We've got blind makers asking for ventilated aluminium slats, and I want to sell them the tooling: a progressive stamping die that turns out one finished slat per press stroke. Please take the upper half; a colleague is drawing the lower one and will follow your tool positions. The slat is 550 mm long and 64 mm wide in the flat, 0.5 mm thick, crowned 6 mm over a 52 mm width, with flat ends. It has 52 cross slots of 24 x 5 mm, 10 mm apart. The metal shears at 140 MPa and arrives oily. The feeder takes coil up to 700 mm wide. We'd sell about two dies a year. It's a middle-priced tool: nobody pays for show, but a stopped press costs them dearly.

The usual press gives 1,600 kN with a 75 mm stroke, up to 60 times a minute. Its ram takes six M20 bolts in two rows 962 mm apart, at 0, 329 and 523 mm along each row. With the lifting gear off, your half has to stay within 1,800 x 1,150 mm and hang no more than 330 mm below the ram. Customers have a 2-tonne crane and must be able to turn the half over with it. The lower half has main guide bushings of 63.5 mm bore, and spring lifters that raise the strip for feeding. It also carries the misfeed sensor. The two halves must not be able to close the wrong way round.

Edges go blunt, so allow 2.5 mm of regrinding over the tool's life. When strip jams, the crew should be able to pull out the lower half and get at the punches with yours still on the ram. We're an ordinary toolroom with turning, milling, grinding, spark erosion and welding. Heat treaters, coaters, foundries, steel stockists, moulders and catalogue houses are all within a day's drive.

**Design reasoning**

**What each stroke has to do**

The metal needs 0.5 x 140 = 70 N per millimetre of cut. One slot has a 58 mm edge, so it takes 4.1 kN, and 52 of them take 211 kN. With the other cuts the total is about 340 kN. Forming and springs bring my estimate to 950 kN, still to be tested. The half must also hold the strip flat, pull it off the tools and let go of an oily surface.

**1. Slats lie across the strip**

Laid along the feed, each station would need more than 550 mm, and four would overrun the 1,800 mm limit. Crosswise, a 64 mm slat and a 16 mm slit give a pitch of 80 mm. The work then fits between x = 0 and about 1,500 mm. The strip is 624 mm wide, with a carrier along each edge.

The order is: pierce, notch, bead, preform, score, slit, crown, restrike, slot, flatten the ends, cut off, crop the carriers. The slits are cut in two stations and overlap by 7 mm. A 2 mm preform stretches the middle of the crown before slitting. The preform and the crown run out at 1 in 4, which stretches the metal about 3%.

**2. All forms point down**

If the crown rose toward this half, every station after it would need a 6 mm deep recess in its stripper. With its edges pressed down instead, it passes under nearly flat strippers, and the lifters carry it clear of the lower die.

**3. Sprung strippers, in three lengths**

A fixed stripper bridge on the lower half would leave room for the lifted strip, so it could not clamp it during cutting. I use sprung plates 35 mm thick. One plate for all stations would weigh 1,515 x 820 x 35 mm x 7.85 g/cm³ = 341 kg. Three weigh at most 128 kg each before cutting out, and each has its own four guide pins and four spools.

At rest the stripper face is 95 mm from the shoe. It gives way by 9.5 mm in work, with 4.5 mm in reserve. Cutting punches rest 6.5 to 8 mm behind the face and the crown steels 3.5 mm behind it.

The 32 die springs give 190 N/mm each and are preloaded by 6 mm. Sixteen are on the exit stripper, centred within 6 mm of the slot punches. As these leave the strip the springs are shortened by 12.5 mm: 16 x 190 x 12.5 = 38 kN, or 18% of the 211 kN cut. At working depth they are shortened by 15.5 mm, 17% of their 89 mm free length.

**4. Alignment in three steps**

A plain post filling the 63.5 mm bushing needs running play, and the cutting clearance on 0.5 mm metal is only a few hundredths. So I use 50.8 mm posts with ball cages. The track is ground to 50.825 mm; with two 6.35 mm balls that makes 63.525 mm, a preload of 0.025 mm.

The posts reach 205 mm from the shoe, the stripper pins 126 mm and the pilots 103 mm, so each engages before the next. The pins have about 0.05 mm of play in their bushes, while punches have 0.08 mm a side in the strippers. The pins therefore locate the strippers, and the punches don't. One post is offset by 16 mm, so a half turned round cannot close.

**5. Three tool units behind the strippers**

Each unit is a 30 mm punch plate on a 16 mm backing plate, held to the shoe by M12 screws from the face and two 12 mm dowels. The punch plates are pre-hardened 42CrMo4. The backing plates close the headed seats; under a slot punch the pressure is 4,100 N / 150 mm² = 27 MPa, so wear plate at 450 HB is enough, with no quench to bow it.

Two long steels stand on the seams between strippers. A tongue on one punch plate reaches round each of them into a bay of the next. Each steel is thus held by one plate, and all four pins of a stripper by one plate too.

**6. Fifty-two slots at one blow**

Splitting the slots between stations would let any error in register set neighbouring slots out of line. One row of headed blades cuts them all. The stripper webs between them are only 4.84 mm wide, so they belong to a separate D2 insert, hollowed to the crown's 59 mm radius.

**7. Letting go of oily strip**

Thirty sprung pins stand 4 mm out of the strippers, one beside each of the 26 pilots and four at the bead. Vents let air in behind the strip.

**8. A shoe the crane can still lift**

The shoe is 1,626 x 1,016 x 75 mm in S235. The thickness holds the 50 mm post seats, the spools' way and M24 threads in the edges. A 100 mm plate would add 324 kg and pass 2 tonnes. Two M24 hoist rings on each long edge let the crane roll the half over.

**Making it, at two dies a year**

- Shoe: flame cut, stress relieved, milled, ground; post and dowel seats bored last in one set-up.
- Strippers and punch plates: milled, drilled, ground; windows wire cut, with 3.5 mm corners.
- Screwed cutting punches: drilled and tapped soft, hardened, ground, wire cut; so one section along the stroke.
- Forming steels: D2, milled as open profiles, hardened, ground, polished.
- Posts, pins, spools, stop blocks: turned; posts and pins are then hardened and ground.
- Bought: springs, ball cages, pilots, round punches, dowels, plugs, screws with locking patches, hoist rings.

**Putting it together**

1. Fit the hoist rings, posts, toe clamps and dowels to the shoe.
2. Load pins, pilots and headed punches into each punch plate from behind. Screw on the backing plate, then the shaped tools.
3. Fix the three units to the shoe, then the face-screwed pads, stop blocks and end brackets.
4. Put in the springs, and the spools from the back.
5. Fit bushes, sprung pins and the slot insert to the strippers. Slide these onto their pins and screw them to the spools.
6. Add cages and caps, and try the half on the lower die.

**Check against the brief**

- One slat a stroke: met in the layout; crown shape after springback to be tested.
- Coil up to 700 mm: met, 624 mm.
- Press force 1,600 kN: about 950 kN estimated, to be tested. The slot row acts 512 mm from the shoe's middle, so the ram may tilt. Before release the offset of the whole load has to be worked out and compared with what the press maker allows.
- Press stroke of 75 mm: met; with the press open the pilots stand about 57 mm above the strip's working level, which leaves room to lift and feed it.
- 60 strokes a minute with oily strip: to be tested.
- Ram bolts: met, six 22 mm holes on the given pattern.
- Room: met, 1,626 x 1,016 mm of 1,800 x 1,150 mm, and 75 + 205 + 8 = 288 mm high of 330 mm.
- Crane, 2 tonnes: met, about 1,750 kg; each ring is rated 4,200 kg.
- Turning over: met, rings on both long edges.
- Bushings of 63.5 mm: met, with 0.025 mm preload.
- Strip lifters and misfeed sensor: the strippers have recesses 5 mm deep and three windows for them; to be tested with the lower half.
- Closing one way only: met, 16 mm offset.
- Regrinding 2.5 mm: met. The strippers have 4.5 mm in reserve, but screw heads in the pads and stop blocks lie 3 mm deep, which sets the limit.
- Clearing jams on the ram: missed. The strippers unscrew from the face, but weigh up to 128 kg, and the springs push the exit one down with 16 x 190 x 6 = 18 kN. The die's handbook therefore sets the order: pull out the lower half and prop the ram, cut away any strip that holds the stripper back, then loosen its four screws evenly, half a turn at a time. Four turns let it down by 4 x 1.75 = 7 mm, which is more than the springs' 6 mm of preload, and 29 - 7 = 22 mm of thread in the spools still carries it. Before release the die also needs a lift table and cradle, rated for the heaviest tool unit at 185 kg, to catch each stripper or unit once the springs are slack. Still to be worked out are their height, from the opening that the lower half leaves in the press, and where the cradle can bear without covering the screws. The model doesn't have the lift table or the cradle.
- Cost: not costed, so a middle price isn't shown; the made and bought pieces have to be priced first.

**Trade-offs**

- Most shaped tools unscrew through the shoe, so changing one means taking the half off the ram or lifting out its whole unit.
- Changing a blade or pilot means lifting out its whole unit, an estimated 130 to 185 kg. This one stays open, as a stopped press is dear: I still have to work out how long the change takes and ask the buyer whether that will do or a spare unit is wanted.
- Headed punches can't be shimmed. After grinding, the die is set deeper, and the stop blocks and other tools are ground down to match.

design.py (build123d, millimetres) builds the pieces and their assembly, and ends with product, the parts list, where each made piece names the folder of its shop programs. Its other words: bodies: what moves as one, the first standing still; joins: how the copies of a body hold; joints: a tree, each at 0 in the pose drawn; stops: copies that meet at the end of a range; springs: their two ends; order: each copy with the way it comes from, and how far; show: about six seconds of the product at work; stands: false if it is held, hung or bolted down; mounted: what a wall, door or bench holds; slack: loose by nature, but captive; part_of: the larger machine; yearly: how many are made in a year; spec: the ratings, loads, sizes and flows of such a product. Part 1 of 2:

FILE: design.py
from collections import namedtuple
from math import cos, radians, sin

from build123d import *

# Die datum, shared by all plates: x along the feed from the first station, y across the strip, z from the shoe's face.


def both(points):
    """Each place on both sides of the strip's centre line."""
    return [(x, side * y) for x, y in points for side in (1, -1)]


def pair(x, y, angle=0):
    """A punch's place and angle, and those of its twin across the strip."""
    return [(x, y, angle), (x, -y, 180 - angle)]


def rect(w, h, x=0, y=0):
    return [(x - w / 2, y - h / 2), (x + w / 2, y - h / 2), (x + w / 2, y + h / 2), (x - w / 2, y + h / 2)]


def placed(points, x, y, angle):
    c, s = round(cos(radians(angle)), 9), round(sin(radians(angle)), 9)
    return [(x + u * c - v * s, y + u * s + v * c) for u, v in points]


# Stack
SHOE_T, STRIPPER_T = 75, 35
BACKING_T, PLATE_T = 16, 30
STROKE, RESERVE = 9.5, 4.5
TRAVEL = STROKE + RESERVE
PLATE_TOP = BACKING_T + PLATE_T
STRIPPER_Z = PLATE_TOP + TRAVEL
FACE = STRIPPER_Z + STRIPPER_T
FLUSH_H = FACE - STROKE - BACKING_T  # a tool this high is level with the stripper face when the die is shut
CUT, EMBOSS, SET = 1.5, 0.5, 0  # reach past that level: through the strip and 1 into the die, into a groove, onto the strip
CORNER_R, EDGE, LEAD_IN = 3.5, 1, 2  # corners of punches and windows; chamfers
PLATE_PLAY, STRIPPER_PLAY = 0.01, 0.08  # a side, round each punch
CLEAR = {5: 5.5, 6: 6.6, 8: 9, 10: 11, 12: 13.5, 20: 22}  # ISO 273
CBORE = {5: 10, 8: 14, 10: 17, 12: 22}
CORE = {5: 4.2, 6: 5, 8: 6.8, 10: 8.5, 12: 10.2, 16: 14, 24: 21}  # tap drills
RUN_OUT = {5: 2.5, 6: 3, 8: 4, 10: 5, 12: 6, 24: 9}  # drilled beyond a blind thread
CAP_SCREWS = {"Plate screw": (12, 50), "Spool screw": (12, 50), "Backing screw": (8, 20), "Punch screw M8": (8, 20), "Punch screw M5": (5, 16), "Face screw": (8, 90),
              "Insert screw": (5, 16), "Clamp screw": (6, 30), "Stop screw": (10, 55), "Base screw": (10, 25), "Block screw": (10, 90)}  # lengths

# Shoe
SHOE_L, SHOE_W, SHOE_X, SHOE_EDGE = 1626, 1016, 728, 2
RAM_BOLTS = both([(x, 481) for x in (452, 781, 975)])  # M20 into the press ram
PRY_D, PRY_DEPTH, PRY_POCKETS = 26, 10, both([(SHOE_X + s * 788, 489) for s in (-1, 1)])
THREAD_DEPTH = 22  # in the shoe and the posts
STOP_D, STOP_H, STOP_SEAT, STOPS = 50, 53, 40, [(x, side * 450) for x, side in ((272, 1), (272, -1), (1514, 1), (1205, -1))]

# Main guides: demountable 2 in die posts; 1/4 in balls run in the lower half's 2 1/2 in bushings, which cage and cap must enter
POST_D, POST_OUT, POST_SEAT, POST_FIT, FLANGE_D, FLANGE_T = 50.8, 205, 50, 0.01, 60, 6
TRACK_D = POST_D + 0.025  # ground oversize, which preloads the balls
POST_Y, POST_X = 443, (12, 1328)
POST_OFFSET = 16  # one post, so that the die closes one way only
POSTS = [*both([(POST_X[0], POST_Y)]), (POST_X[1], POST_Y), (POST_X[1] + POST_OFFSET, -POST_Y)]
CLAMP_L, CLAMP_W, CLAMP_H, CLAMP_R, CLAMP_TOE = 24, 16, 14, 38, 5
CLAMP_STEP = FLANGE_T - 0.045  # the toe bears on the ground flange before the heel seats
CLAMPS = [(*placed([(CLAMP_R, 0)], x, y, a)[0], a) for x, y in POSTS for a in range(45, 360, 90)]
CAGE_D, CAGE_L, BALL_D, BALL_ROWS, BALLS = 62, 92, 6.35, 7, 12
CAP_D, CAP_T, CAP_BOSS, CAP_STEP, CAP_SCREW_L = 62, 8, 48, 1, 25
CAP_SINK = 2.24 * 8  # head of ISO 10642 M8

# Stations, evenly spaced on the feed's pitch. The part, a slotted, crowned slat 550 long with flat ends, lies midway between two pilot holes
# and hangs by a tab on each carrier until the cutoff. Its forms go toward the lower die, so flat strippers pass over them
PITCH, RIB_L, CROWN_W, CROWN_H = 80, 534, 52, 6
PREFORM_W, PREFORM_H = 48, 2  # the middle of the crown, stretched into the strip before it is slit
RAMP, RAMP_FOOT = 4, 265  # every form runs out at 1 in 4, which stretches the metal 3%, and is at strip level from this y on
VEE_X, CENTRE_SLIT_X, OUTER_SLIT_X = (PITCH * k for k in (2, 8, 9))  # between two parts
FLATTEN_X, PREFORM_X, SCORE_X, FORM_X, SETTER_X, RESTRIKE_X, LADDER_X, END_PAD_X, CUTOFF_X = (PITCH * (k + 0.5) for k in (4, 5, 6, 11, 12, 13, 15, 16, 17))
BEAD_X = FLATTEN_X - 29  # on the part's trailing flange

# Strippers
STRIPPER_W, RELIEF_Y = 820, 378
ENTRY_X, EXIT_X, SEAM, SEAMS = -25, 1490, 3, (SCORE_X, FORM_X)
STRIPPERS = {"Entry": (ENTRY_X, SCORE_X - SEAM / 2), "Middle": (SCORE_X + SEAM / 2, FORM_X - SEAM / 2), "Exit": (FORM_X + SEAM / 2, EXIT_X)}
RELIEF_W = 2 * (POST_Y - RELIEF_Y)
POST_RELIEFS = [rect(RELIEF_W, RELIEF_W, *p) for p in POSTS]
STRIPPER_RELIEFS = [rect(RELIEF_W, RELIEF_W, *p) for p in both([(ENTRY_X, POST_Y)])] + POST_RELIEFS[2:]
SENSOR_WINDOWS = [rect(134, 28, ENTRY_X, -205), rect(48, 54, 85, -203), rect(56, 28, END_PAD_X, 0)]
TROUGH_W, TROUGH_DEPTH, TROUGHS = 40, 3, [(PITCH * (k + 0.5), 0) for k in (7, 8, 9)]  # they put the clamping force beside the slits
GROOVES = {5: [rect(14, 550, LADDER_X + x) for x in (-26, PITCH / 2)], 1: [rect(8, 540, 409), rect(14, 540, 1024), rect(50, 500, END_PAD_X)]}  # by depth
LIFTER_D, LIFTER_DEPTH, LIFTER_Y = 27, 5, 318  # room for the heads of the lower half's strip lifters
LIFTERS = both([(x, LIFTER_Y) for x in (40, 160, 440, 520, 600, 740, 840, 1000, 1080, 1160, 1240, 1460)])
LIFT_HOLES = both([(165, 393), (359, 393), (648, 393), (794, 393), (1113, 358), (1329, 358)])  # M12
SIGHT_D, SIGHT_HOLES = 10, both([(CUTOFF_X + s * 10, 295) for s in (-1, 1)])

# Stripper guides: die posts 24
GUIDE_D, GUIDE_L, BUSH_D = 24, 110, 32
GUIDE_SEAT = 25  # the pin's running length passes freely through its press seat
GUIDE_HEAD, BUSH_HEAD, HEAD_T = 28, 36, 5  # all heads lie flush with their plate
GUIDE_FIT, BUSH_FIT = 0.02, 0.035  # interference
BUSH_BORE = GUIDE_D + 0.085  # pressing closes it by 0.03, which on the coated pin leaves 0.05 of play
GREASE_D, GREASE_W, GREASE_Z = 26, 3, (10, 22)  # grooves, less than a stroke apart, packed whenever the stripper is off
GUIDES = both([(x, 381) for x in (103, 431, 559, 881, 987, 1448)])
SPOOLS = both([(x, 372) for x in (178, 500, 628, 824, 1059)] + [(1390, 356)])
SPOOL_D, SPOOL_HEAD, SPOOL_FLATS, SPOOL_HEAD_T = 25, 38, 30, 12
SPOOL_WAY, SPOOL_WAY_R = (SPOOL_HEAD + 2, SPOOL_FLATS + 1), 8.5  # it keys the head's flats, so the screw is worked from the face alone
SPOOL_SEAT = SPOOL_HEAD_T + TRAVEL + 1 - SHOE_T  # a spool pushed back against the ram is still within its screw's reach
SPOOL_L, SPOOL_THREAD = STRIPPER_Z - SPOOL_SEAT, 33
SPOOL_SCREW_Z = FACE - 14
SPRING_HOLE, SPRING_FREE, SPRING_FITTED, SPRING_RATE, SPRING_Z = 40, 89, 83, 190, -18  # ISO 10243
# The exit stripper's 16 springs are centred on the blades, which cut with 211 kN, and strip them with 47 to 38 kN
SPRINGS = both([(x, y) for x in (260, 680) for y in (55, 170)] + [(1170, 140), (1330, 140), (1446, 235)])  # over the strip
SPRINGS += both([(x, 345) for x in (135, 340, 725, 775, 1020, *range(1156, 1301, 48))])  # near the spools, so the preload doesn't bow the strippers

# Punch plates and backing plates part where the strippers do, so one plate carries all four pins of a stripper;
# a tongue reaches round the steel that stands on the seam, into a bay of the next plate
PLATE_W, PLATE_GAP, TONGUE, TONGUE_W = 800, 0.5, 60, 660
PLATES = {"Entry": (-15, SCORE_X + TONGUE), "Middle": (SCORE_X + PLATE_GAP, FORM_X + TONGUE), "Exit": (FORM_X + PLATE_GAP, 1476)}
SHOULDERS = [[rect(2 * TONGUE, 2 * TONGUE, *p) for p in both([(x + TONGUE, TONGUE_W / 2 + TONGUE)])] for x in SEAMS]
BAYS = [[rect(2 * TONGUE, TONGUE_W + 2 * CORNER_R, x + PLATE_GAP)] for x in SEAMS]
NOTCHES = {"Entry": SHOULDERS[0], "Middle": BAYS[0] + SHOULDERS[1], "Exit": BAYS[1]}
FIXING_Y = 345
PLATE_SCREWS = [(x, y) for x in (30, 390, 680, 850, 1420) for y in (-FIXING_Y, 0, FIXING_Y)] + both([(562, 150), (1008, 150), (1100, FIXING_Y)]) + [(1185, 0)]
BACKING_SCREWS = both([(x, 200) for x in (70, 480, 610, 845, 1008, 1360)])  # they tie each backing plate to its punch plate
PLATE_SCREW_Z = PLATE_TOP - 13
DOWEL_D, DOWEL_L, DOWEL_IN, DOWELS = 12, 70, 30, both([(x, FIXING_Y) for x in (230, 895, 1350)])
JACK_HOLES = both([(x, 240) for x in (300, 790, 1200)])  # M12 in the punch plates, over each unit's centre of mass, to jack and lift it
JACK_PASS = 16  # thread under them that lifts a bare backing plate; the jack screw passes through it to the shoe
DOWEL_FIT, DOWEL_PLAY = 0.012, 0.025  # over nominal: the m6 pin, pressed into the shoe's H7 bore, and the slip hole that it locates
PUNCH_SCREW_Z, PUNCH_THREAD = 9, {5: 12, 8: 17, 10: 17}

# Pilots and round punches: ISO 8020
PILOT_D, PILOT_HEAD, PILOT_Y, PILOT_NOSE = 8, 11, 300, 7
PILOT_LAND = 1  # full diameter beyond the resting stripper: two strip thicknesses
PILOT_L = FACE + PILOT_LAND + PILOT_NOSE - BACKING_T
PILOT_POINT, PILOT_POINT_L = PILOT_D - 0.03, 19  # slips into the pierced hole
PILOTS = both([(PITCH * k, PILOT_Y) for k in (1, 4, *range(6, 11), *range(13, 19))])
PIERCERS = both([(0, PILOT_Y)])  # they pierce the pilot holes
HEADED_SEATS = [(GUIDES, GUIDE_SEAT, GUIDE_HEAD), (PILOTS + PIERCERS, PILOT_D + 2 * PLATE_PLAY, PILOT_HEAD)]  # in the punch plates
SHED_X, SHED_Y = [x for x, y in PILOTS if y > 0], 14  # each pilot has an oil breaker inside it; those before the slits

# Shaped tools, in the order in which the strip meets them: outline, places, reach, screw size, screws
Punch = namedtuple("Punch", "outline places reach thread screws")
ROW, SLIT_W = both([(0, 75), (0, 225)]), 16  # screws from behind
PUNCHES = {
    "Vee punch": Punch([(0, -16), (35, 8), (29.5, 16), (0, -4), (-29.5, 16), (-35, 8)], pair(VEE_X, 283), CUT, 5, [(-18, 2.3), (18, 2.3)]),
    "Bead steel": Punch(rect(20, 540), [(BEAD_X, 0, 0)], 2 * EMBOSS, 8, ROW),
    "Tab flattener": Punch(rect(34, 20), pair(FLATTEN_X, 290), SET, 8, [(0, 0)]),
    "Long burr setter": Punch(rect(38, 10), pair(PREFORM_X - 20, 288, 42), SET, 5, [(0, 0)]),
    "Preform steel": Punch(rect(PREFORM_W, RIB_L), [(PREFORM_X, 0, 0)], PREFORM_H, 8, ROW),
    "Scoring steel": Punch(rect(PREFORM_W, RIB_L), [(SCORE_X, 0, 0)], PREFORM_H, 8, ROW),
    "Centre slit punch": Punch(rect(SLIT_W, 208), [(CENTRE_SLIT_X, 0, 0)], CUT, 8, both([(0, 70)])),
    "Outer slit punch": Punch(rect(SLIT_W, 180), pair(OUTER_SLIT_X, 187), CUT, 8, both([(0, 50)])),  # overlaps the centre slit and the vee
    "Short burr setter": Punch(rect(20, 10), pair(OUTER_SLIT_X - 24, 284, -45) + pair(OUTER_SLIT_X + 24, 284, 45), SET, 5, [(0, 0)]),
    "Form steel": Punch(rect(90, 552), [(FORM_X, 0, 0)], CROWN_H, 8, ROW),
    "Carrier pad": Punch(rect(90, 36), pair(FORM_X, 294), SET, 8, [(-25, 0), (25, 0)]),
    "Tab setter": Punch(rect(15, 29), pair(SETTER_X, 285), SET, 5, [(0, 0)]),
    "Restrike steel": Punch([(44, -270), (44, 270), (22, 286), (-22, 286), (-44, 270), (-44, -270), (-22, -286), (22, -286)], [(RESTRIKE_X, 0, 0)], CROWN_H, 8, ROW),
    "Neck pad": Punch(rect(44, 28), pair(RESTRIKE_X, 300), SET, 8, [(0, 0)]),
    "End pad": Punch(rect(54, 30), pair(END_PAD_X, 253), SET, 8, [(-10, 0), (10, 0)]),
    "Cutoff pad": Punch(rect(36, 66), pair(CUTOFF_X, 237), SET, 8, both([(0, 17)])),  # between it and the punch a bridge of the stripper clamps the part's flat end
    "Cutoff punch": Punch(rect(65, 10), pair(CUTOFF_X, 280), CUT, 5, [(-18, 0), (18, 0)]),  # its straight edge overruns the part into both vees
}
FACE_FIXED, FACE_CBORE, PULLER = ("End pad", "Cutoff pad"), 11, 10  # screwed from the face; M10 for a puller
PREFORMERS, FORMERS = ("Preform steel", "Scoring steel"), ("Form steel", "Restrike steel")
HOLLOWS = {"Preform steel": PREFORM_H, "Scoring steel": PREFORM_H - EMBOSS, **dict.fromkeys(FORMERS, CROWN_H)}  # depths; all have the crown's radius
LONG_STEELS = ("Bead steel", *HOLLOWS)  # a chamfer round the back leads them into their windows
EYE_THREAD, EYE_Z = 8, 52  # for an eye bolt in each end of the 28 kg formers
NECK_STEP, NECK_DROP = 3, LIFTER_DEPTH + RESERVE  # from this far beyond its middle the neck pad is cut back, clear of the lifter's head
GUTTER_X, GUTTER_W, GUTTER_DEPTH, BEAD_R = 35, 5, 4, 1.5
RUNG_PITCH, RUNGS, SCORE_W, SCORE_DEPTH = 10, 52, 4, PREFORM_H + 1
RUNG_Y = [(k - (RUNGS - 1) / 2) * RUNG_PITCH for k in range(RUNGS)]
WINDOWS = [placed(p.outline, *at) for p in PUNCHES.values() for at in p.places]
SCREWS_OF = {name: [s for at in p.places for s in placed(p.screws, *at)] for name, p in PUNCHES.items()}
FACE_SCREWS = [s for name in FACE_FIXED for s in SCREWS_OF[name]]
BACK_SCREWS = {d: [s for name, p in PUNCHES.items() if p.thread == d and name not in FACE_FIXED for s in SCREWS_OF[name]] for d in (5, 8)}

# Ladder station: a row of blade punches through a hardened insert, whose hollow ridge bears on the crown
BLADE_W, BLADE_T = 24, 5
BLADE_HEAD, BLADE_H = 30, FLUSH_H + CUT + 1.5  # longer by the crown's fall at the blade's ends
BLADES = [(LADDER_X, y) for y in RUNG_Y]
SLOT_END = [(BLADE_W / 2 + PLATE_PLAY + out, s * (BLADE_T / 2 + PLATE_PLAY - inward)) for s in (-1, 1) for out, inward in ((0, 0.5), (0.3, 0.5), (0.3, 0))[::s]]
BLADE_SLOT = SLOT_END + placed(SLOT_END, 0, 0, 180)  # corners relieved for the wire's radius
INSERT_W, INSERT_OFFSET, RIDGE_W, RIDGE_H, RIDGE_PROUD = 52, -6, 32, 8, 1.2
INSERT_Z, INSERT_PLAY = 74, 0.02
INSERT, INSERT_T = rect(INSERT_W, RIB_L, INSERT_OFFSET), FACE + RIDGE_PROUD - INSERT_Z
INSERT_SCREWS = [(-23, y) for y in range(-240, 241, 120)]
INSERT_SCREW_Z, INSERT_THREAD = INSERT_Z - 9, 8.5
BLADE_WAY, HEAD_WAY = (rect(w + 2, RUNGS * RUNG_PITCH + 4, LADDER_X) for w in (BLADE_W, BLADE_HEAD))

# Vents let air in behind the oily strip; oil breakers are sprung pins that push it off the stripper and the pilots
BEAD_BREAKERS, BEAD_VENTS = ([(BEAD_X + s * 29, s * y) for s in (-1, 1) for y in row] for row in ((-47, 95), (-230, -185, -95, 47, 185, 230)))
LADDER_VENTS = both([(LADDER_X + INSERT_OFFSET + s * 34, y) for s in (-1, 1) for y in (40, 140, 240)])
VENT_D, VENTS = 5, both([(x, PILOT_Y + SHED_Y) for x in SHED_X if x >= CENTRE_SLIT_X]) + BEAD_VENTS + LADDER_VENTS
BREAKERS = both([(x, PILOT_Y - SHED_Y) for x in SHED_X]) + BEAD_BREAKERS
BREAKER_D, BREAKER_OUT, BREAKER_TRAVEL = 4.8, 4, 5
BREAKER_BORE, BREAKER_HEAD, BREAKER_HEAD_T, BREAKER_SEAT, BREAKER_TAIL = 7, 6.5, 3, 89, 3.8
PLUG_D, PLUG_PITCH, PLUG_L, PLUG_COLLAR, PLUG_COLLAR_T = 8, 1, 8, 12, 3  # DIN 908, tightened on its collar
PLUG_Z, PLUG_SPOT, PLUG_THREAD = STRIPPER_Z + PLUG_COLLAR_T, PLUG_COLLAR + 0.5, 14
BREAKER_FREE, BREAKER_FITTED = 20, BREAKER_SEAT - BREAKER_HEAD_T - PLUG_Z - PLUG_L
BREAKER_NOSE, BREAKER_BACK = FACE + BREAKER_OUT - BREAKER_SEAT, BREAKER_HEAD_T + BREAKER_FITTED - BREAKER_TRAVEL

# End brackets, whose blocks crop the carriers as they leave; each block stands in a fitted pocket of its base, which is dowelled to the shoe
BASE_W, BASE_L, BASE_T, BASES = 48, 144, 22, both([(1503, 259)])
BLOCK_Z, BLOCK_CBORE = 14, 15  # the pocket's floor; the screws' heads lie below the sharpening allowance
BLOCK_W, BLOCK_L, BLOCK_H, BLOCK_Y = 24, 56, FACE - STROKE + CUT - BLOCK_Z, 38
BASE_DOWEL_D, BASE_DOWEL_L, BASE_DOWEL_IN, BASE_DOWEL_DEPTH, BASE_DOWEL_HOLES = 10, 32, 20, 16, both([(0, BLOCK_Y)])  # from below
BASE_HOLES, BLOCK_HOLES = [(-10.5, -58), (10.5, -58)], both([(0, 14.5)])
END_PLACES = pair(*BASES[0])
BLOCKS = both([(BASES[0][0], BASES[0][1] + BLOCK_Y)])
BASE_SCREWS = [s for at in END_PLACES for s in placed(BASE_HOLES, *at)]
BASE_DOWELS = [s for at in END_PLACES for s in placed(BASE_DOWEL_HOLES, *at)]
BLOCK_SCREWS = [s for at in BLOCKS for s in placed(BLOCK_HOLES, *at, 0)]
DOWEL_SEATS, KNOCK_OUT = [(DOWELS, DOWEL_D, DOWEL_IN), (BASE_DOWELS, BASE_DOWEL_D, BASE_DOWEL_IN)], 7  # each on a shoulder, over a hole for the drift
SHOE_THREADS = {6: CLAMPS, 8: FACE_SCREWS, 10: STOPS + BASE_SCREWS + BLOCK_SCREWS, 12: PLATE_SCREWS}

# Swivel hoist rings, M24: x, edge, swivel, lean of the bail
RING_X = (SHOE_X - 461, SHOE_X + 461)
RINGS = [(RING_X[0], 1, 112, 16), (RING_X[1], 1, 0, 15), (RING_X[0], -1, 75, 55), (RING_X[1], -1, -90, 0)]
RING_THREAD, RING_IN, RING_HOLE, RING_D, RING_H, RING_PIVOT = 24, 38, 48, 76, 48, 26
BAIL_BAR, BAIL_R, BAIL_LEG, BAIL_PIN, BAIL_EYE, RING_WASHER, RING_PLAY = 22, 50, 75, 14, 16, 6, 0.1

HANG = SHOE_W / 2 + RING_PIVOT + BAIL_LEG + BAIL_R + BAIL_BAR / 2
DIE = Pos(0, 0, HANG) * Rot(90, 0, 0)
UP, DOWN = (Align.CENTER, Align.CENTER, Align.MIN), (Align.CENTER, Align.CENTER, Align.MAX)


def front(points, z):
    """Places at height z, as seen from the working face."""
    return [Location((p[0], p[1], z), (0, 0, p[2] if len(p) > 2 else 0)) for p in points]


def back(points, z):
    """Places at height z, as seen from the ram."""
    return [Location((x, y, z), (180, 0, 0)) for x, y in points]


def holes(places, d, depth):
    with Locations(*places):
        Cylinder(d / 2, depth, align=DOWN, mode=Mode.SUBTRACT)


def tapped(places, d, depth):
    holes(places, CORE[d], depth + RUN_OUT[d])
    holes(places, d, depth)


def rounded(outlines, z=0, play=0):
    """The outlines as one sketch at height z, with round corners."""
    with BuildSketch(Plane.XY.offset(z)) as s:
        for points in outlines:
            Polygon(*points, align=None)
        fillet(s.vertices(), CORNER_R)
        if play:
            offset(amount=play)
    return s.sketch


def pockets(outlines, z, depth, play=0):
    extrude(rounded(outlines, z, play), depth, dir=(0, 0, -1), mode=Mode.SUBTRACT)


def slab(span, width, z, thickness):
    with Locations((sum(span) / 2, 0, z)):
        Box(span[1] - span[0], width, thickness, align=UP)


def arc_radius(width, depth):
    return (width ** 2 / 4 + depth ** 2) / (2 * depth)


def hollow(floor):
    radius = arc_radius(CROWN_W, CROWN_H)
    with Locations((0, 0, floor + radius)):
        Cylinder(radius, PLATE_W, rotation=(90, 0, 0), mode=Mode.SUBTRACT)


def ramps(plane, foot, level):
    """Runs a form out to strip level on both sides."""
    rise = CROWN_H + 1
    with BuildSketch(plane) as s:
        Polygon((foot - RAMP * rise, level + rise), (foot, level), (PLATE_W, level), (PLATE_W, level + rise), align=None)
        mirror(about=Plane.YZ)
    extrude(s.sketch, PLATE_W, both=True, mode=Mode.SUBTRACT)


def make_shoe():
    with BuildPart() as p:
        with Locations((SHOE_X, 0)):
            Box(SHOE_L, SHOE_W, SHOE_T, align=DOWN)
        chamfer(p.edges().filter_by(Plane.XY), SHOE_EDGE)
        holes(front(POSTS, 0), POST_D, SHOE_T)
        holes(front(RAM_BOLTS, 0), CLEAR[20], SHOE_T)
        holes(front(PRY_POCKETS, 0), PRY_D, PRY_DEPTH)
        holes(front(SPRINGS, 0), SPRING_HOLE, -SPRING_Z)
        holes(front(SPOOLS, 0), SPOOL_D + 1, SHOE_T)
        with BuildSketch(Plane.XY.offset(SPOOL_SEAT)), Locations(*SPOOLS):
            RectangleRounded(*SPOOL_WAY, SPOOL_WAY_R)
        extrude(amount=-SHOE_T, mode=Mode.SUBTRACT)
        for points, d, depth in DOWEL_SEATS:
            holes(front(points, 0), d, depth)
            holes(front(points, 0), KNOCK_OUT, SHOE_T)
        for d, points in BACK_SCREWS.items():  # each shaped tool is unscrewed through the shoe and drawn out through its stripper
            holes(front(points, 0), CBORE[d], SHOE_T)
        for d, points in SHOE_THREADS.items():
            tapped(front(points, 0), d, THREAD_DEPTH)
        tapped([Location((x, edge * SHOE_W / 2, -SHOE_T / 2), (-90 * edge, 0, 0)) for x, edge, _, _ in RINGS], RING_THREAD, RING_HOLE)
    return p.part


def make_backing_plate(unit):
    with BuildPart() as p:
        slab(PLATES[unit], PLATE_W, 0, BACKING_T)
        pockets(POST_RELIEFS + NOTCHES[unit], BACKING_T, BACKING_T)
        for points, d in ((SPRINGS, SPRING_HOLE), (SPOOLS, SPOOL_D + 1), (PLATE_SCREWS + DOWELS, CLEAR[12]), (FACE_SCREWS, CLEAR[8]), (JACK_HOLES, JACK_PASS)):
            holes(front(points, BACKING_T), d, BACKING_T)
        for d, points in (*BACK_SCREWS.items(), (8, BACKING_SCREWS)):
            with Locations(*back(points, 0)):
                CounterBoreHole(CLEAR[d] / 2, CBORE[d] / 2, PUNCH_SCREW_Z)
    return p.part


def make_punch_plate(unit):
    with BuildPart() as p:
        slab(PLATES[unit], PLATE_W, BACKING_T, PLATE_T)
        pockets(POST_RELIEFS + NOTCHES[unit], PLATE_TOP, PLATE_T)
        pockets(WINDOWS, PLATE_TOP, PLATE_T, PLATE_PLAY)
        pockets([HEAD_WAY], BACKING_T + HEAD_T, HEAD_T)
        with BuildSketch(), Locations(*BLADES):
            Polygon(*BLADE_SLOT, align=None)
        extrude(amount=PLATE_TOP, mode=Mode.SUBTRACT)
        for points, d in ((SPRINGS, SPRING_HOLE), (SPOOLS, SPOOL_D + 1), (DOWELS, DOWEL_D + DOWEL_PLAY), (JACK_HOLES, 12)):
            holes(front(points, PLATE_TOP), d, PLATE_T)
        for points, d, head in HEADED_SEATS:
            with Locations(*back(points, BACKING_T)):
                CounterBoreHole(d / 2, (head + 1) / 2, HEAD_T)
        with Locations(*front(PLATE_SCREWS, PLATE_TOP)):
            CounterBoreHole(CLEAR[12] / 2, CBORE[12] / 2, PLATE_TOP - PLATE_SCREW_Z)
        tapped(back(BACKING_SCREWS, BACKING_T), 8, PUNCH_THREAD[8])
    return p.part


def make_stripper(unit):
    with BuildPart() as trough:
        radius = arc_radius(TROUGH_W, TROUGH_DEPTH)
        Cylinder(radius, RIB_L, rotation=(90, 0, 0))
        fillet(trough.edges().filter_by(GeomType.CIRCLE), CORNER_R)
    with BuildPart() as p:
        slab(STRIPPERS[unit], STRIPPER_W, STRIPPER_Z, STRIPPER_T)
        chamfer(p.edges().group_by(Axis.Z)[-1], EDGE)
        pockets(STRIPPER_RELIEFS + SENSOR_WINDOWS + [BLADE_WAY], FACE, STRIPPER_T)
        pockets(WINDOWS, FACE, STRIPPER_T, STRIPPER_PLAY)
        pockets([placed(INSERT, LADDER_X, 0, 0)], FACE, FACE - INSERT_Z, INSERT_PLAY)
        for depth, outlines in GROOVES.items():
            pockets(outlines, FACE, depth)
        with Locations(*front(TROUGHS, FACE - TROUGH_DEPTH + radius)):
            add(trough.part, mode=Mode.SUBTRACT)
        holes(front(LIFTERS, FACE), LIFTER_D, LIFTER_DEPTH)
        for points, d in ((GUIDES, BUSH_D), (PILOTS + PIERCERS, PILOT_D + 2 * STRIPPER_PLAY), (VENTS + BREAKERS, VENT_D), (LIFT_HOLES, 12), (SIGHT_HOLES, SIGHT_D)):
            holes(front(points, FACE), d, STRIPPER_T)
        with Locations(*front(SPOOLS, FACE)):
            CounterBoreHole(CLEAR[12] / 2, CBORE[12] / 2, FACE - SPOOL_SCREW_Z)
        holes(back(GUIDES, STRIPPER_Z), BUSH_HEAD + 1, HEAD_T)
        holes(back(SPRINGS, STRIPPER_Z), SPRING_HOLE, SPRING_Z + SPRING_FITTED - STRIPPER_Z)
        for d, depth in ((BREAKER_BORE, BREAKER_SEAT - STRIPPER_Z), (PLUG_D, PLUG_THREAD), (PLUG_SPOT, PLUG_COLLAR_T)):
            holes(back(BREAKERS, STRIPPER_Z), d, depth)
        with Locations(*back(placed(INSERT_SCREWS, LADDER_X, 0, 0), STRIPPER_Z)):
            CounterBoreHole(CLEAR[5] / 2, CBORE[5] / 2, INSERT_SCREW_Z - STRIPPER_Z)
    return p.part


def make_punch(name):
    """One of the shaped punches, steels and pads, on its back at z = 0."""
    outline, _, reach, thread, fixings = PUNCHES[name]
    height = FLUSH_H + reach
    with BuildPart() as p:
        extrude(rounded([outline]), height - BEAD_R if name == "Bead steel" else height, dir=(0, 0, 1))
        if name in LONG_STEELS:
            chamfer(p.edges().group_by(Axis.Z)[0], EDGE)
        if name == "Bead steel":
            with Locations((0, 0, height - BEAD_R)):
                Cylinder(BEAD_R, 2 * outline[-1][1], rotation=(90, 0, 0))
        if name in FACE_FIXED:
            with Locations(*front(fixings, height)):
                CounterBoreHole(CLEAR[thread] / 2, CBORE[thread] / 2, FACE_CBORE)
        else:
            tapped(back(fixings, 0), thread, PUNCH_THREAD[thread])
        if name == "Cutoff pad":
            tapped([Pos(0, 0, height)], PULLER, PUNCH_THREAD[PULLER])
        if name in HOLLOWS:
            hollow(height - HOLLOWS[name])
            ramps(Plane.YZ, RAMP_FOOT, FLUSH_H)
        if name in PREFORMERS:
            ramps(Plane.XZ, PREFORM_W / 2, FLUSH_H)
        if name in FORMERS:
            with Locations((-GUTTER_X, 0, height), (GUTTER_X, 0, height)):
                Box(GUTTER_W, PLATE_W, GUTTER_DEPTH, align=DOWN, mode=Mode.SUBTRACT)
            end = max(y for _, y in outline)
            tapped([Location((0, side * end, EYE_Z), (-90 * side, 0, 0)) for side in (1, -1)], EYE_THREAD, PUNCH_THREAD[EYE_THREAD])
        if name == "Neck pad":
            with Locations((0, NECK_STEP + PITCH / 2, height)):
                Box(PITCH, PITCH, NECK_DROP, align=DOWN, mode=Mode.SUBTRACT)
        if name == "Scoring steel":
            with Locations(*[(0, y, height) for y in RUNG_Y]):
                Box(PITCH, SCORE_W, SCORE_DEPTH, align=DOWN, mode=Mode.SUBTRACT)
    return p.part


def make_blade_punch():
    with BuildPart() as p:
        Box(BLADE_W, BLADE_T, BLADE_H, align=UP)
        Box(BLADE_HEAD, BLADE_T, HEAD_T, align=UP)
    return p.part


def make_ladder_insert():
    with BuildPart() as p:
        extrude(rounded([INSERT]), INSERT_T - RIDGE_H)
        Box(RIDGE_W, RIB_L, INSERT_T, align=UP)
        chamfer(p.edges().group_by(Axis.Z)[0], EDGE)
        hollow(INSERT_T - RIDGE_PROUD)
        ramps(Plane.YZ, RAMP_FOOT, INSERT_T - RIDGE_PROUD)
        with Locations(*[(0, y) for y in RUNG_Y]):
            Box(BLADE_W + 2 * STRIPPER_PLAY, BLADE_T + 2 * STRIPPER_PLAY, INSERT_T, align=UP, mode=Mode.SUBTRACT)
        tapped(back(INSERT_SCREWS, 0), 5, INSERT_THREAD)
    return p.part


def make_guide_post():
    with BuildPart() as p:
        Cylinder(TRACK_D / 2, POST_OUT, align=UP)
        Cylinder((POST_D - POST_FIT) / 2, POST_SEAT, align=DOWN)
        ends = p.edges().filter_by(GeomType.CIRCLE).sort_by(Axis.Z)
        chamfer([ends[0], ends[-1]], LEAD_IN)
        Cylinder(FLANGE_D / 2, FLANGE_T, align=UP)
        tapped([Pos(0, 0, POST_OUT)], 8, THREAD_DEPTH)
    return p.part


def make_toe_clamp():
    with BuildPart() as p:
        Box(CLAMP_L, CLAMP_W, CLAMP_H, align=UP)
        with Locations((-CLAMP_L / 2, 0)):
            Box(2 * CLAMP_TOE, CLAMP_W, CLAMP_STEP, align=UP, mode=Mode.SUBTRACT)
        Hole(CLEAR[6] / 2)
    return p.part


def make_ball_cage():
    with BuildPart() as p:
        Cylinder(CAGE_D / 2, CAGE_L, align=UP)
        Hole(POST_D / 2 + 0.5)
        for row in range(BALL_ROWS):
            with Locations((0, 0, CAGE_L * (row + 1) / (BALL_ROWS + 1))), PolarLocations((TRACK_D + BALL_D) / 2, BALLS, row * 180 / BALLS):
                Sphere(BALL_D / 2, rotation=(0, 0, 90))
    return p.part


def make_cage_cap():
    with BuildPart() as p:
        Cylinder(CAP_D / 2, CAP_T - CAP_STEP, align=UP)
        chamfer(p.edges().sort_by(Axis.Z)[-1], EDGE)
        Cylinder(CAP_BOSS / 2, CAP_T, align=UP)
        with Locations((0, 0, CAP_T)):
            CounterSinkHole(CLEAR[8] / 2, CAP_SINK / 2, counter_sink_angle=90)
    return p.part


def make_stop_block():
    with BuildPart() as p:
        Cylinder(STOP_D / 2, STOP_H, align=UP)
        chamfer(p.edges().sort_by(Axis.Z)[-1], EDGE)
        with Locations((0, 0, STOP_H)):
            CounterBoreHole(CLEAR[10] / 2, CBORE[10] / 2, STOP_H - STOP_SEAT)
    return p.part


def make_guide_pin():
    with BuildPart() as p:
        Cylinder(GUIDE_D / 2, GUIDE_L, align=UP)
        chamfer(p.edges().sort_by(Axis.Z)[-1], LEAD_IN)
        Cylinder((GUIDE_SEAT + GUIDE_FIT) / 2, PLATE_T - LEAD_IN, align=UP)
        with Locations((0, 0, PLATE_T)):
            Cone((GUIDE_SEAT + GUIDE_FIT) / 2, GUIDE_D / 2, LEAD_IN, align=DOWN)
        Cylinder(GUIDE_HEAD / 2, HEAD_T, align=UP)
    return p.part


def make_guide_bush():
    with BuildPart() as p:
        Cylinder((BUSH_D + BUSH_FIT) / 2, STRIPPER_T, align=UP)
        chamfer(p.edges().sort_by(Axis.Z)[-1], EDGE)
        Cylinder(BUSH_HEAD / 2, HEAD_T, align=UP)
        Hole(BUSH_BORE / 2)
        with Locations(*[(0, 0, z) for z in GREASE_Z]):
            Cylinder(GREASE_D / 2, GREASE_W, align=UP, mode=Mode.SUBTRACT)
    return p.part


def make_spool():
    with BuildPart() as p:
        Cylinder(SPOOL_D / 2, SPOOL_L, align=UP)
        Cylinder(SPOOL_HEAD / 2, SPOOL_HEAD_T, align=DOWN)
        ends = p.edges().filter_by(GeomType.CIRCLE).sort_by(Axis.Z)
        chamfer([ends[0], ends[-1]], EDGE)
        tapped([Pos(0, 0, SPOOL_L)], 12, SPOOL_THREAD)
        with Locations(*both([(0, SPOOL_FLATS)])):
            Box(SPOOL_HEAD, SPOOL_FLATS, SPOOL_HEAD_T, align=DOWN, mode=Mode.SUBTRACT)
    return p.part


def make_oil_breaker():
    with BuildPart() as p:
        Cylinder(BREAKER_D / 2, BREAKER_NOSE, align=UP)
        chamfer(p.edges().sort_by(Axis.Z)[-1], EDGE / 2)
        Cylinder(BREAKER_HEAD / 2, BREAKER_HEAD_T, align=DOWN)
        Cylinder(BREAKER_TAIL / 2, BREAKER_BACK, align=DOWN)
    return p.part


def make_end_base():
    with BuildPart() as p:
        extrude(rounded([rect(BASE_W, BASE_L)]), BASE_T)
        chamfer(p.edges().group_by(Axis.Z)[-1], EDGE)
        pockets([rect(BLOCK_W, BLOCK_L, 0, BLOCK_Y)], BASE_T, BASE_T - BLOCK_Z, PLATE_PLAY)
        holes(front(placed(BLOCK_HOLES, 0, BLOCK_Y, 0), BASE_T), CLEAR[10], BASE_T)
        holes(back(BASE_DOWEL_HOLES, 0), BASE_DOWEL_D + DOWEL_PLAY, BASE_DOWEL_DEPTH)
        with Locations(*front(BASE_HOLES, BASE_T)):
            CounterBoreHole(CLEAR[10] / 2, CBORE[10] / 2, FACE_CBORE)
    return p.part


def make_end_block():
    with BuildPart() as p:
        extrude(rounded([rect(BLOCK_W, BLOCK_L)]), BLOCK_H)
        with Locations(*front(BLOCK_HOLES, BLOCK_H)):
            CounterBoreHole(CLEAR[10] / 2, CBORE[10] / 2, BLOCK_CBORE)
    return p.part


def make_pilot():
    with BuildPart() as p:
        Cylinder(PILOT_POINT / 2, PILOT_L - PILOT_NOSE, align=UP)
        with Locations((0, 0, PILOT_L)):
            Cone(PILOT_POINT / 2, PILOT_POINT / 4, PILOT_NOSE, align=DOWN)
        fillet(p.edges().sort_by(Axis.Z)[-1], LEAD_IN)
        Cylinder(PILOT_D / 2, PILOT_L - PILOT_POINT_L, align=UP)
        Cylinder(PILOT_HEAD / 2, HEAD_T, align=UP)
    return p.part


def make_round_punch():
    with BuildPart() as p:
        Cylinder(PILOT_D / 2, FLUSH_H + CUT, align=UP)
        Cylinder(PILOT_HEAD / 2, HEAD_T, align=UP)
    return p.part


def make_hoist_bolt():
    with BuildPart() as p:
        Cylinder(RING_D / 2 - 2, RING_WASHER, align=UP)
        Cylinder(RING_THREAD, RING_H, align=UP)
        with Locations((0, 0, RING_H)):
            Cylinder(RING_D / 2 - 2, RING_WASHER, align=DOWN)
            add(make_cap_screw(RING_THREAD, RING_H + RING_IN))
    return p.part


def make_hoist_swivel():
    with BuildPart() as p:
        with Locations((0, 0, RING_H / 2)):
            Cylinder(RING_D / 2, RING_H - 2 * (RING_WASHER + RING_PLAY))
        with Locations((0, 0, RING_PIVOT)):
            Cylinder(BAIL_PIN / 2, 2 * BAIL_R + BAIL_BAR + 12, rotation=(0, 90, 0))
        Hole(RING_THREAD + RING_PLAY)
    return p.part


def make_hoist_bail():
    with BuildPart() as p:
        with BuildLine(Plane.XZ):
            Line((-BAIL_R, -BAIL_EYE), (-BAIL_R, BAIL_LEG))
            CenterArc((0, BAIL_LEG), BAIL_R, 180, -180)
            Line((BAIL_R, BAIL_LEG), (BAIL_R, -BAIL_EYE))
        with BuildSketch(Plane((-BAIL_R, 0, -BAIL_EYE))):
            Circle(BAIL_BAR / 2)
        sweep()
        Cylinder(BAIL_PIN / 2 + RING_PLAY, 4 * BAIL_R, rotation=(0, 90, 0), mode=Mode.SUBTRACT)
    return p.part


def make_spring(outer, inner, length):
    with BuildPart() as p:
        Cylinder(outer / 2, length, align=UP)
        Hole(inner / 2)
    return p.part


def make_dowel(d, length):
    with BuildPart() as p:
        Cylinder((d + DOWEL_FIT) / 2, length, align=UP)
        chamfer(p.edges().filter_by(GeomType.CIRCLE), d / 10)
    return p.part


def hex_socket(across, z, depth):
    with BuildSketch(Plane.XY.offset(z)) as s:
        RegularPolygon(across / 2, 6, major_radius=False)
    extrude(s.sketch, -depth, mode=Mode.SUBTRACT)


def make_cap_screw(d, length):
    head, key = {5: (8.5, 4), 6: (10, 5), 8: (13, 6), 10: (16, 8), 12: (18, 10), 24: (36, 19)}[d]  # ISO 4762
    with BuildPart() as p:
        Cylinder(head / 2, d, align=UP)
        chamfer(p.edges().sort_by(Axis.Z)[-1], d / 10)
        Cylinder(d / 2, length, align=DOWN)
        hex_socket(key, d, 0.55 * d)
    return p.part


def make_countersunk_screw():
    with BuildPart() as p:
        Cone(4, CAP_SINK / 2, CAP_SINK / 2 - 4, align=DOWN)
        Cylinder(4, CAP_SCREW_L, align=DOWN)
        hex_socket(5, 0, 3.5)
    return p.part


def make_plug():
    with BuildPart() as p:
        Cylinder(PLUG_COLLAR / 2, PLUG_COLLAR_T, align=UP)
        Cylinder(PLUG_D / 2, PLUG_L, align=DOWN)
        hex_socket(4, PLUG_COLLAR_T, 3.5)
    return p.part


def fitted(piece, places):
    return [DIE * place * piece for place in places]


def punches(name):
    return fitted(make_punch(name), front(PUNCHES[name].places, BACKING_T))


def screws(name, places):
    return fitted(make_cap_screw(*CAP_SCREWS[name]), places)

RING_SEATS = [Pos(x, SHOE_T / 2, HANG + edge * SHOE_W / 2) * Rot(90 - 90 * edge, 0, 0) * Rot(0, 0, swivel) for x, edge, swivel, _ in RINGS]
BAIL_SEATS = [seat * Pos(0, 0, RING_PIVOT) * Rot(ring[3], 0, 0) for seat, ring in zip(RING_SEATS, RINGS)]

if __name__ == "__main__":
    assembly = Compound(children=[
        DIE * make_shoe(),  # Shoe-1
        DIE * make_backing_plate("Entry"),  # Entry backing plate-1
        DIE * make_backing_plate("Middle"),  # Middle backing plate-1
        DIE * make_backing_plate("Exit"),  # Exit backing plate-1
        DIE * make_punch_plate("Entry"),  # Entry punch plate-1
        DIE * make_punch_plate("Middle"),  # Middle punch plate-1
        DIE * make_punch_plate("Exit"),  # Exit punch plate-1
        DIE * make_stripper("Entry"),  # Entry stripper-1
        DIE * make_stripper("Middle"),  # Middle stripper-1
        DIE * make_stripper("Exit"),  # Exit stripper-1
        *punches("Vee punch"),  # Vee punch
        *punches("Bead steel"),  # Bead steel
        *punches("Tab flattener"),  # Tab flattener
        *punches("Long burr setter"),  # Long burr setter
        *punches("Preform steel"),  # Preform steel
        *punches("Scoring steel"),  # Scoring steel
        *punches("Centre slit punch"),  # Centre slit punch
        *punches("Outer slit punch"),  # Outer slit punch
        *punches("Short burr setter"),  # Short burr setter
        *punches("Form steel"),  # Form steel
        *punches("Carrier pad"),  # Carrier pad
        *punches("Tab setter"),  # Tab setter
        *punches("Restrike steel"),  # Restrike steel
        *punches("Neck pad"),  # Neck pad
        *punches("End pad"),  # End pad
        *punches("Cutoff pad"),  # Cutoff pad
        *punches("Cutoff punch"),  # Cutoff punch
        *fitted(make_blade_punch(), front(BLADES, BACKING_T)),  # Blade punch
        *fitted(make_ladder_insert(), front([(LADDER_X, 0)], INSERT_Z)),  # Ladder insert
        *fitted(make_pilot(), front(PILOTS, BACKING_T)),  # Pilot
        *fitted(make_round_punch(), front(PIERCERS, BACKING_T)),  # Round punch
        *fitted(make_guide_pin(), front(GUIDES, BACKING_T)),  # Guide pin
        *fitted(make_guide_bush(), front(GUIDES, STRIPPER_Z)),  # Guide bush
        *fitted(make_spool(), front(SPOOLS, SPOOL_SEAT)),  # Spool
        *fitted(make_spring(SPRING_HOLE - 1, SPRING_HOLE / 2 + 1, SPRING_FITTED), front(SPRINGS, SPRING_Z)),  # Die spring
        *fitted(make_oil_breaker(), front(BREAKERS, BREAKER_SEAT)),  # Oil breaker
        *fitted(make_spring(6, 4.6, BREAKER_FITTED), front(BREAKERS, PLUG_Z + PLUG_L)),  # Breaker spring
        *fitted(make_plug(), back(BREAKERS, PLUG_Z)),  # Breaker screw
        *fitted(make_guide_post(), front(POSTS, 0)),  # Guide post
        *fitted(make_toe_clamp(), front(CLAMPS, 0)),  # Toe clamp
        *fitted(make_ball_cage(), front(POSTS, POST_OUT - CAGE_L)),  # Ball cage
        *fitted(make_cage_cap(), front(POSTS, POST_OUT)),  # Cage cap
        *fitted(make_stop_block(), front(STOPS, 0)),  # Stop block
        *fitted(make_end_base(), front(END_PLACES, 0)),  # End base
        *fitted(make_end_block(), front(BLOCKS, BLOCK_Z)),  # End block
        *fitted(make_dowel(DOWEL_D, DOWEL_L), front(DOWELS, -DOWEL_IN)),  # Dowel
        *fitted(make_dowel(BASE_DOWEL_D, BASE_DOWEL_L), front(BASE_DOWELS, -BASE_DOWEL_IN)),  # Base dowel
        *screws("Backing screw", back(BACKING_SCREWS, PUNCH_SCREW_Z)),  # Backing screw
        *screws("Plate screw", front(PLATE_SCREWS, PLATE_SCREW_Z)),  # Plate screw
        *screws("Spool screw", front(SPOOLS, SPOOL_SCREW_Z)),  # Spool screw
        *screws("Punch screw M8", back(BACK_SCREWS[8], PUNCH_SCREW_Z)),  # Punch screw M8
        *screws("Punch screw M5", back(BACK_SCREWS[5], PUNCH_SCREW_Z)),  # Punch screw M5
        *screws("Face screw", front(FACE_SCREWS, FACE - STROKE + SET - FACE_CBORE)),  # Face screw
        *screws("Insert screw", back(placed(INSERT_SCREWS, LADDER_X, 0, 0), INSERT_SCREW_Z)),  # Insert screw
        *screws("Clamp screw", front(CLAMPS, CLAMP_H)),  # Clamp screw
        *screws("Stop screw", front(STOPS, STOP_SEAT)),  # Stop screw
        *screws("Base screw", front(BASE_SCREWS, BASE_T - FACE_CBORE)),  # Base screw
        *screws("Block screw", front(BLOCK_SCREWS, BLOCK_Z + BLOCK_H - BLOCK_CBORE)),  # Block screw
        *fitted(make_countersunk_screw(), front(POSTS, POST_OUT + CAP_T)),  # Post screw
        *[seat * make_hoist_bolt() for seat in RING_SEATS],  # Hoist bolt
        *[seat * make_hoist_swivel() for seat in RING_SEATS],  # Hoist swivel
        *[seat * make_hoist_bail() for seat in BAIL_SEATS],  # Hoist bail
    ])


def world(point, z):
    return [point[0], -z, HANG + point[1]]


def section(point, tongue=0):
    """The stripper over a place or, given the tongue, the punch plate under it."""
    x = point[0] - tongue if abs(point[1]) < TONGUE_W / 2 else point[0]
    return list(STRIPPERS)[sum(x > seam for seam in SEAMS)]


def copies(name, points, unit=None, tongue=0):
    """The names of the copies: all, or those of one unit."""
    return [f"{name}-{k}" for k, p in enumerate(points, 1) if unit in (None, section(p, tongue))]


def made(material, finish, *names):
    return {name: {"folder": name.lower().replace(" ", "_"), "material": material, "finish": finish} for name in names}


def put(way, travel, *lists):
    return [{"put": names, "from": way, "travel": travel} for names in lists if names]


def punch_unit(name):
    headed = {"Guide pin": GUIDES, "Pilot": PILOTS, "Round punch": PIERCERS, "Blade punch": BLADES}
    return {"group": f"{name} punches", "steps": [
        {"put": [f"{name} punch plate-1"]},
        *put(RAM, 120, *[copies(n, points, name, TONGUE) for n, points in headed.items()], [f"{name} backing plate-1"], copies("Backing screw", BACKING_SCREWS, name, TONGUE)),
        *put(STRIP, 120, *[copies(n, p.places, name, TONGUE) for n, p in PUNCHES.items() if n not in FACE_FIXED]),
        *put(RAM, 40, *[copies(f"Punch screw M{d}", points, name, TONGUE) for d, points in BACK_SCREWS.items()])]}


def stripper_unit(name):
    insert = put(STRIP, 40, ["Ladder insert-1"]) + put(RAM, 40, copies("Insert screw", INSERT_SCREWS))
    return {"group": f"{name} stripper", "steps": [
        {"put": [f"{name} stripper-1"]},
        *put(RAM, 50, copies("Guide bush", GUIDES, name)),
        *put(RAM, 50, *[copies(n, BREAKERS, name) for n in ("Oil breaker", "Breaker spring", "Breaker screw")]),
        *(insert if name == "Exit" else [])]}


RAM, STRIP = [0, 1, 0], [0, -1, 0]
PLATE, STEEL, BRIGHT, BLACK = "#7d7a74 steel", "steel", "polished steel", "blackened steel"
POLISHED = (*HOLLOWS, "Cutoff punch")
LOCKED = "with locking patch"  # DIN 267-28, against the shock of each stroke
CAGE_TRAVEL = POST_OUT - CAGE_L - CLAMP_H
HOIST = {"bought": "swivel hoist ring M24, 4200 kg", "material": "alloy steel 42CrMo4"}
TOOL_LOADS = {"Bead steel": 80_000, "Form steel": 100_000, "Blade punch": 4100, "Stop block": 100_000,
              "Vee punch": 12_000, "Centre slit punch": 31_000, "Outer slit punch": 27_000, "Cutoff punch": 6000, "End block": 2300}  # newtons on each copy
CAGES = [f"cage {k}" for k in range(1, len(POSTS) + 1)]
PINS = [f"breaker {k}" for k in range(1, len(BREAKERS) + 1)]
# One press stroke: the cages roll back, the oil breakers and then the strippers land, and all return.
CYCLE = [{"move": {**dict.fromkeys(CAGES, cage), **dict.fromkeys(PINS, pin), **{f"{n} stripper": travel for n in STRIPPERS}}, "seconds": seconds}
          for cage, pin, travel, seconds in ((31, 0, 0, 0.6), (33, BREAKER_OUT, 0, 0.2), (38, BREAKER_OUT, STROKE, 0.8), (33, BREAKER_OUT, 0, 0.8), (0, 0, 0, 0.6))]

product = {
    "name": "Progressive stamping die, upper half",
    "yearly": 2,
    "part_of": "stamping press with the lower die half",
    "stands": False,
    "mounted": ["Shoe-1"],
    "pieces": {
        **made("mild steel S235", PLATE, "Shoe"),
        **made("wear steel 450 HB", BLACK, *[f"{n} backing plate" for n in PLATES]),  # 45 HRC as sold, so no quench bows the large plates
        **made("alloy steel 42CrMo4", BLACK, *[f"{n} punch plate" for n in PLATES]),  # 30 HRC as sold
        **made("alloy steel 42CrMo4", PLATE, *[f"{n} stripper" for n in STRIPPERS]),
        **made("tool steel D2", "#8f8d86 steel", *POLISHED, *FACE_FIXED, "Blade punch", "End block"),
        **made("tool steel D2", BLACK, *[n for n in PUNCHES if n not in POLISHED + FACE_FIXED]),
        **made("tool steel D2", "#4c4e50 steel", "Ladder insert"),
        **made("tool steel O1", BLACK, "Oil breaker"),
        **made("high-speed steel M2", "#cfc58c titanium nitride", "Guide pin"),
        **made("bronze CuSn12", "bronze", "Guide bush"),
        **made("alloy steel 42CrMo4", STEEL, "Spool"),
        **made("case-hardening steel 16MnCr5", BRIGHT, "Guide post"),
        **made("steel C45", BLACK, "Toe clamp"),
        **made("steel C45", PLATE, "Stop block", "End base"),
        **made("aluminium 6061-T6", "#a83a44 paint", "Cage cap"),
        "Pilot": {"bought": f"pilot punch ISO 8020, {PILOT_D} x {PILOT_L}, point {PILOT_POINT}, 58 HRC", "material": "tool steel O1", "finish": BRIGHT},
        "Round punch": {"bought": f"headed punch ISO 8020, {PILOT_D} x {FLUSH_H + CUT:g}, 62 HRC", "material": "tool steel D2", "finish": BRIGHT},
        "Ball cage": {"bought": f"ball cage for die post 2 in, {CAGE_L} long", "material": "aluminium 6061-T6", "finish": "aluminium"},  # its steel balls roll in their pockets
        "Die spring": {"bought": f"die spring ISO 10243 heavy, hole {SPRING_HOLE}, free length {SPRING_FREE}, {SPRING_RATE} N/mm", "material": "spring steel", "finish": "red paint", "grams": 330},
        "Breaker spring": {"bought": f"compression spring, wire 0.7, outer 6, free length {BREAKER_FREE}, 2 N/mm", "material": "spring steel", "finish": STEEL},
        **{name: {"bought": f"hardened dowel pin ISO 8734, {d} x {length}, 60 HRC", "material": "bearing steel 100Cr6", "finish": STEEL}
           for name, d, length in (("Dowel", DOWEL_D, DOWEL_L), ("Base dowel", BASE_DOWEL_D, BASE_DOWEL_L))},
        **{name: {"bought": f"ISO4762 M{d}x{length} 12.9 {LOCKED}", "finish": BLACK} for name, (d, length) in CAP_SCREWS.items()},
        "Post screw": {"bought": f"ISO10642 M8x{CAP_SCREW_L} {LOCKED}", "finish": BLACK},
        "Breaker screw": {"bought": f"collar screw plug DIN 908 M{PLUG_D}x{PLUG_PITCH} {LOCKED}", "material": "bolt steel 23MnB4", "finish": BLACK,
                          "threads": [{"male": True, "d": PLUG_D, "pitch": PLUG_PITCH, "from": [0, 0, 0], "to": [0, 0, -PLUG_L]}]},
        "Hoist bolt": {**HOIST, "finish": STEEL, "threads": [{"male": True, "d": RING_THREAD, "pitch": 3, "from": [0, 0, 0], "to": [0, 0, -RING_IN]}]},
        "Hoist swivel": {**HOIST, "finish": BLACK},
        "Hoist bail": {**HOIST, "finish": STEEL},
    },
    "bodies": {
        "shoe": ["Shoe-1"],
        **{f"{n} stripper": [f"{n} stripper-1", *copies("Guide bush", GUIDES, n), *copies("Spool", SPOOLS, n), *copies("Spool screw", SPOOLS, n),
                             *copies("Breaker screw", BREAKERS, n), *copies("Breaker spring", BREAKERS, n),
                             *(["Ladder insert-1", *copies("Insert screw", INSERT_SCREWS)] if n == "Exit" else [])] for n in STRIPPERS},
        **{body: [copy] for body, copy in zip(CAGES + PINS, copies("Ball cage", POSTS) + copies("Oil breaker", BREAKERS))},
        **{f"{part} {k}": [f"Hoist {part}-{k}"] for part in ("swivel", "bail") for k in range(1, len(RINGS) + 1)},
    },
    "joins": [
        *[[dowel, "Shoe-1", "press"] for dowel in copies("Dowel", DOWELS) + copies("Base dowel", BASE_DOWELS)],
        *[[f"Guide pin-{k}", f"{section(p, TONGUE)} punch plate-1", "press"] for k, p in enumerate(GUIDES, 1)],
        *[[f"Guide bush-{k}", f"{section(p)} stripper-1", "press"] for k, p in enumerate(GUIDES, 1)],
    ],
    "joints": [
        *[{"name": f"{n} stripper", "type": "slide", "on": "shoe", "moves": f"{n} stripper", "at": world(p, FACE), "axis": RAM, "range": [0, TRAVEL]} for n, p in zip(STRIPPERS, GUIDES[::4])],
        *[{"name": n, "type": "slide", "on": "shoe", "moves": n, "at": world(p, POST_OUT), "axis": RAM, "range": [0, CAGE_TRAVEL]} for n, p in zip(CAGES, POSTS)],  # also free to turn
        *[{"name": n, "type": "slide", "on": f"{section(p)} stripper", "moves": n, "at": world(p, FACE), "axis": RAM, "range": [0, BREAKER_TRAVEL]} for n, p in zip(PINS, BREAKERS)],  # also free to turn
        *[{"name": f"swivel {k}", "type": "hinge", "on": "shoe", "moves": f"swivel {k}", "at": seat.position, "axis": seat.z_axis.direction} for k, seat in enumerate(RING_SEATS, 1)],
        *[{"name": f"bail {k}", "type": "hinge", "on": f"swivel {k}", "moves": f"bail {k}", "at": seat.position, "axis": seat.x_axis.direction,
           "range": [-90 - ring[3], 90 - ring[3]], "slack": True} for k, (seat, ring) in enumerate(zip(BAIL_SEATS, RINGS), 1)],  # the rated swing; off the crane's hook a bail falls until it meets the shoe
    ],
    "stops": [
        *[{"joint": f"{n} stripper", "at": 0, "between": [copies("Spool", SPOOLS, n)[0], "Shoe-1"]} for n in STRIPPERS],
        *[{"joint": f"{n} stripper", "at": TRAVEL, "between": [f"{n} stripper-1", f"{n} punch plate-1"]} for n in STRIPPERS],  # in the press the stop blocks meet the lower half's first
        *[{"joint": n, "at": at, "between": [f"Ball cage-{k}", other]} for k, n in enumerate(CAGES, 1) for at, other in ((0, f"Cage cap-{k}"), (CAGE_TRAVEL, f"Toe clamp-{4 * k}"))],
        *[{"joint": f"breaker {k}", "at": at, "between": [f"Oil breaker-{k}", other]} for k, p in enumerate(BREAKERS, 1)
          for at, other in ((0, f"{section(p)} stripper-1"), (BREAKER_TRAVEL, f"Breaker screw-{k}"))],
    ],
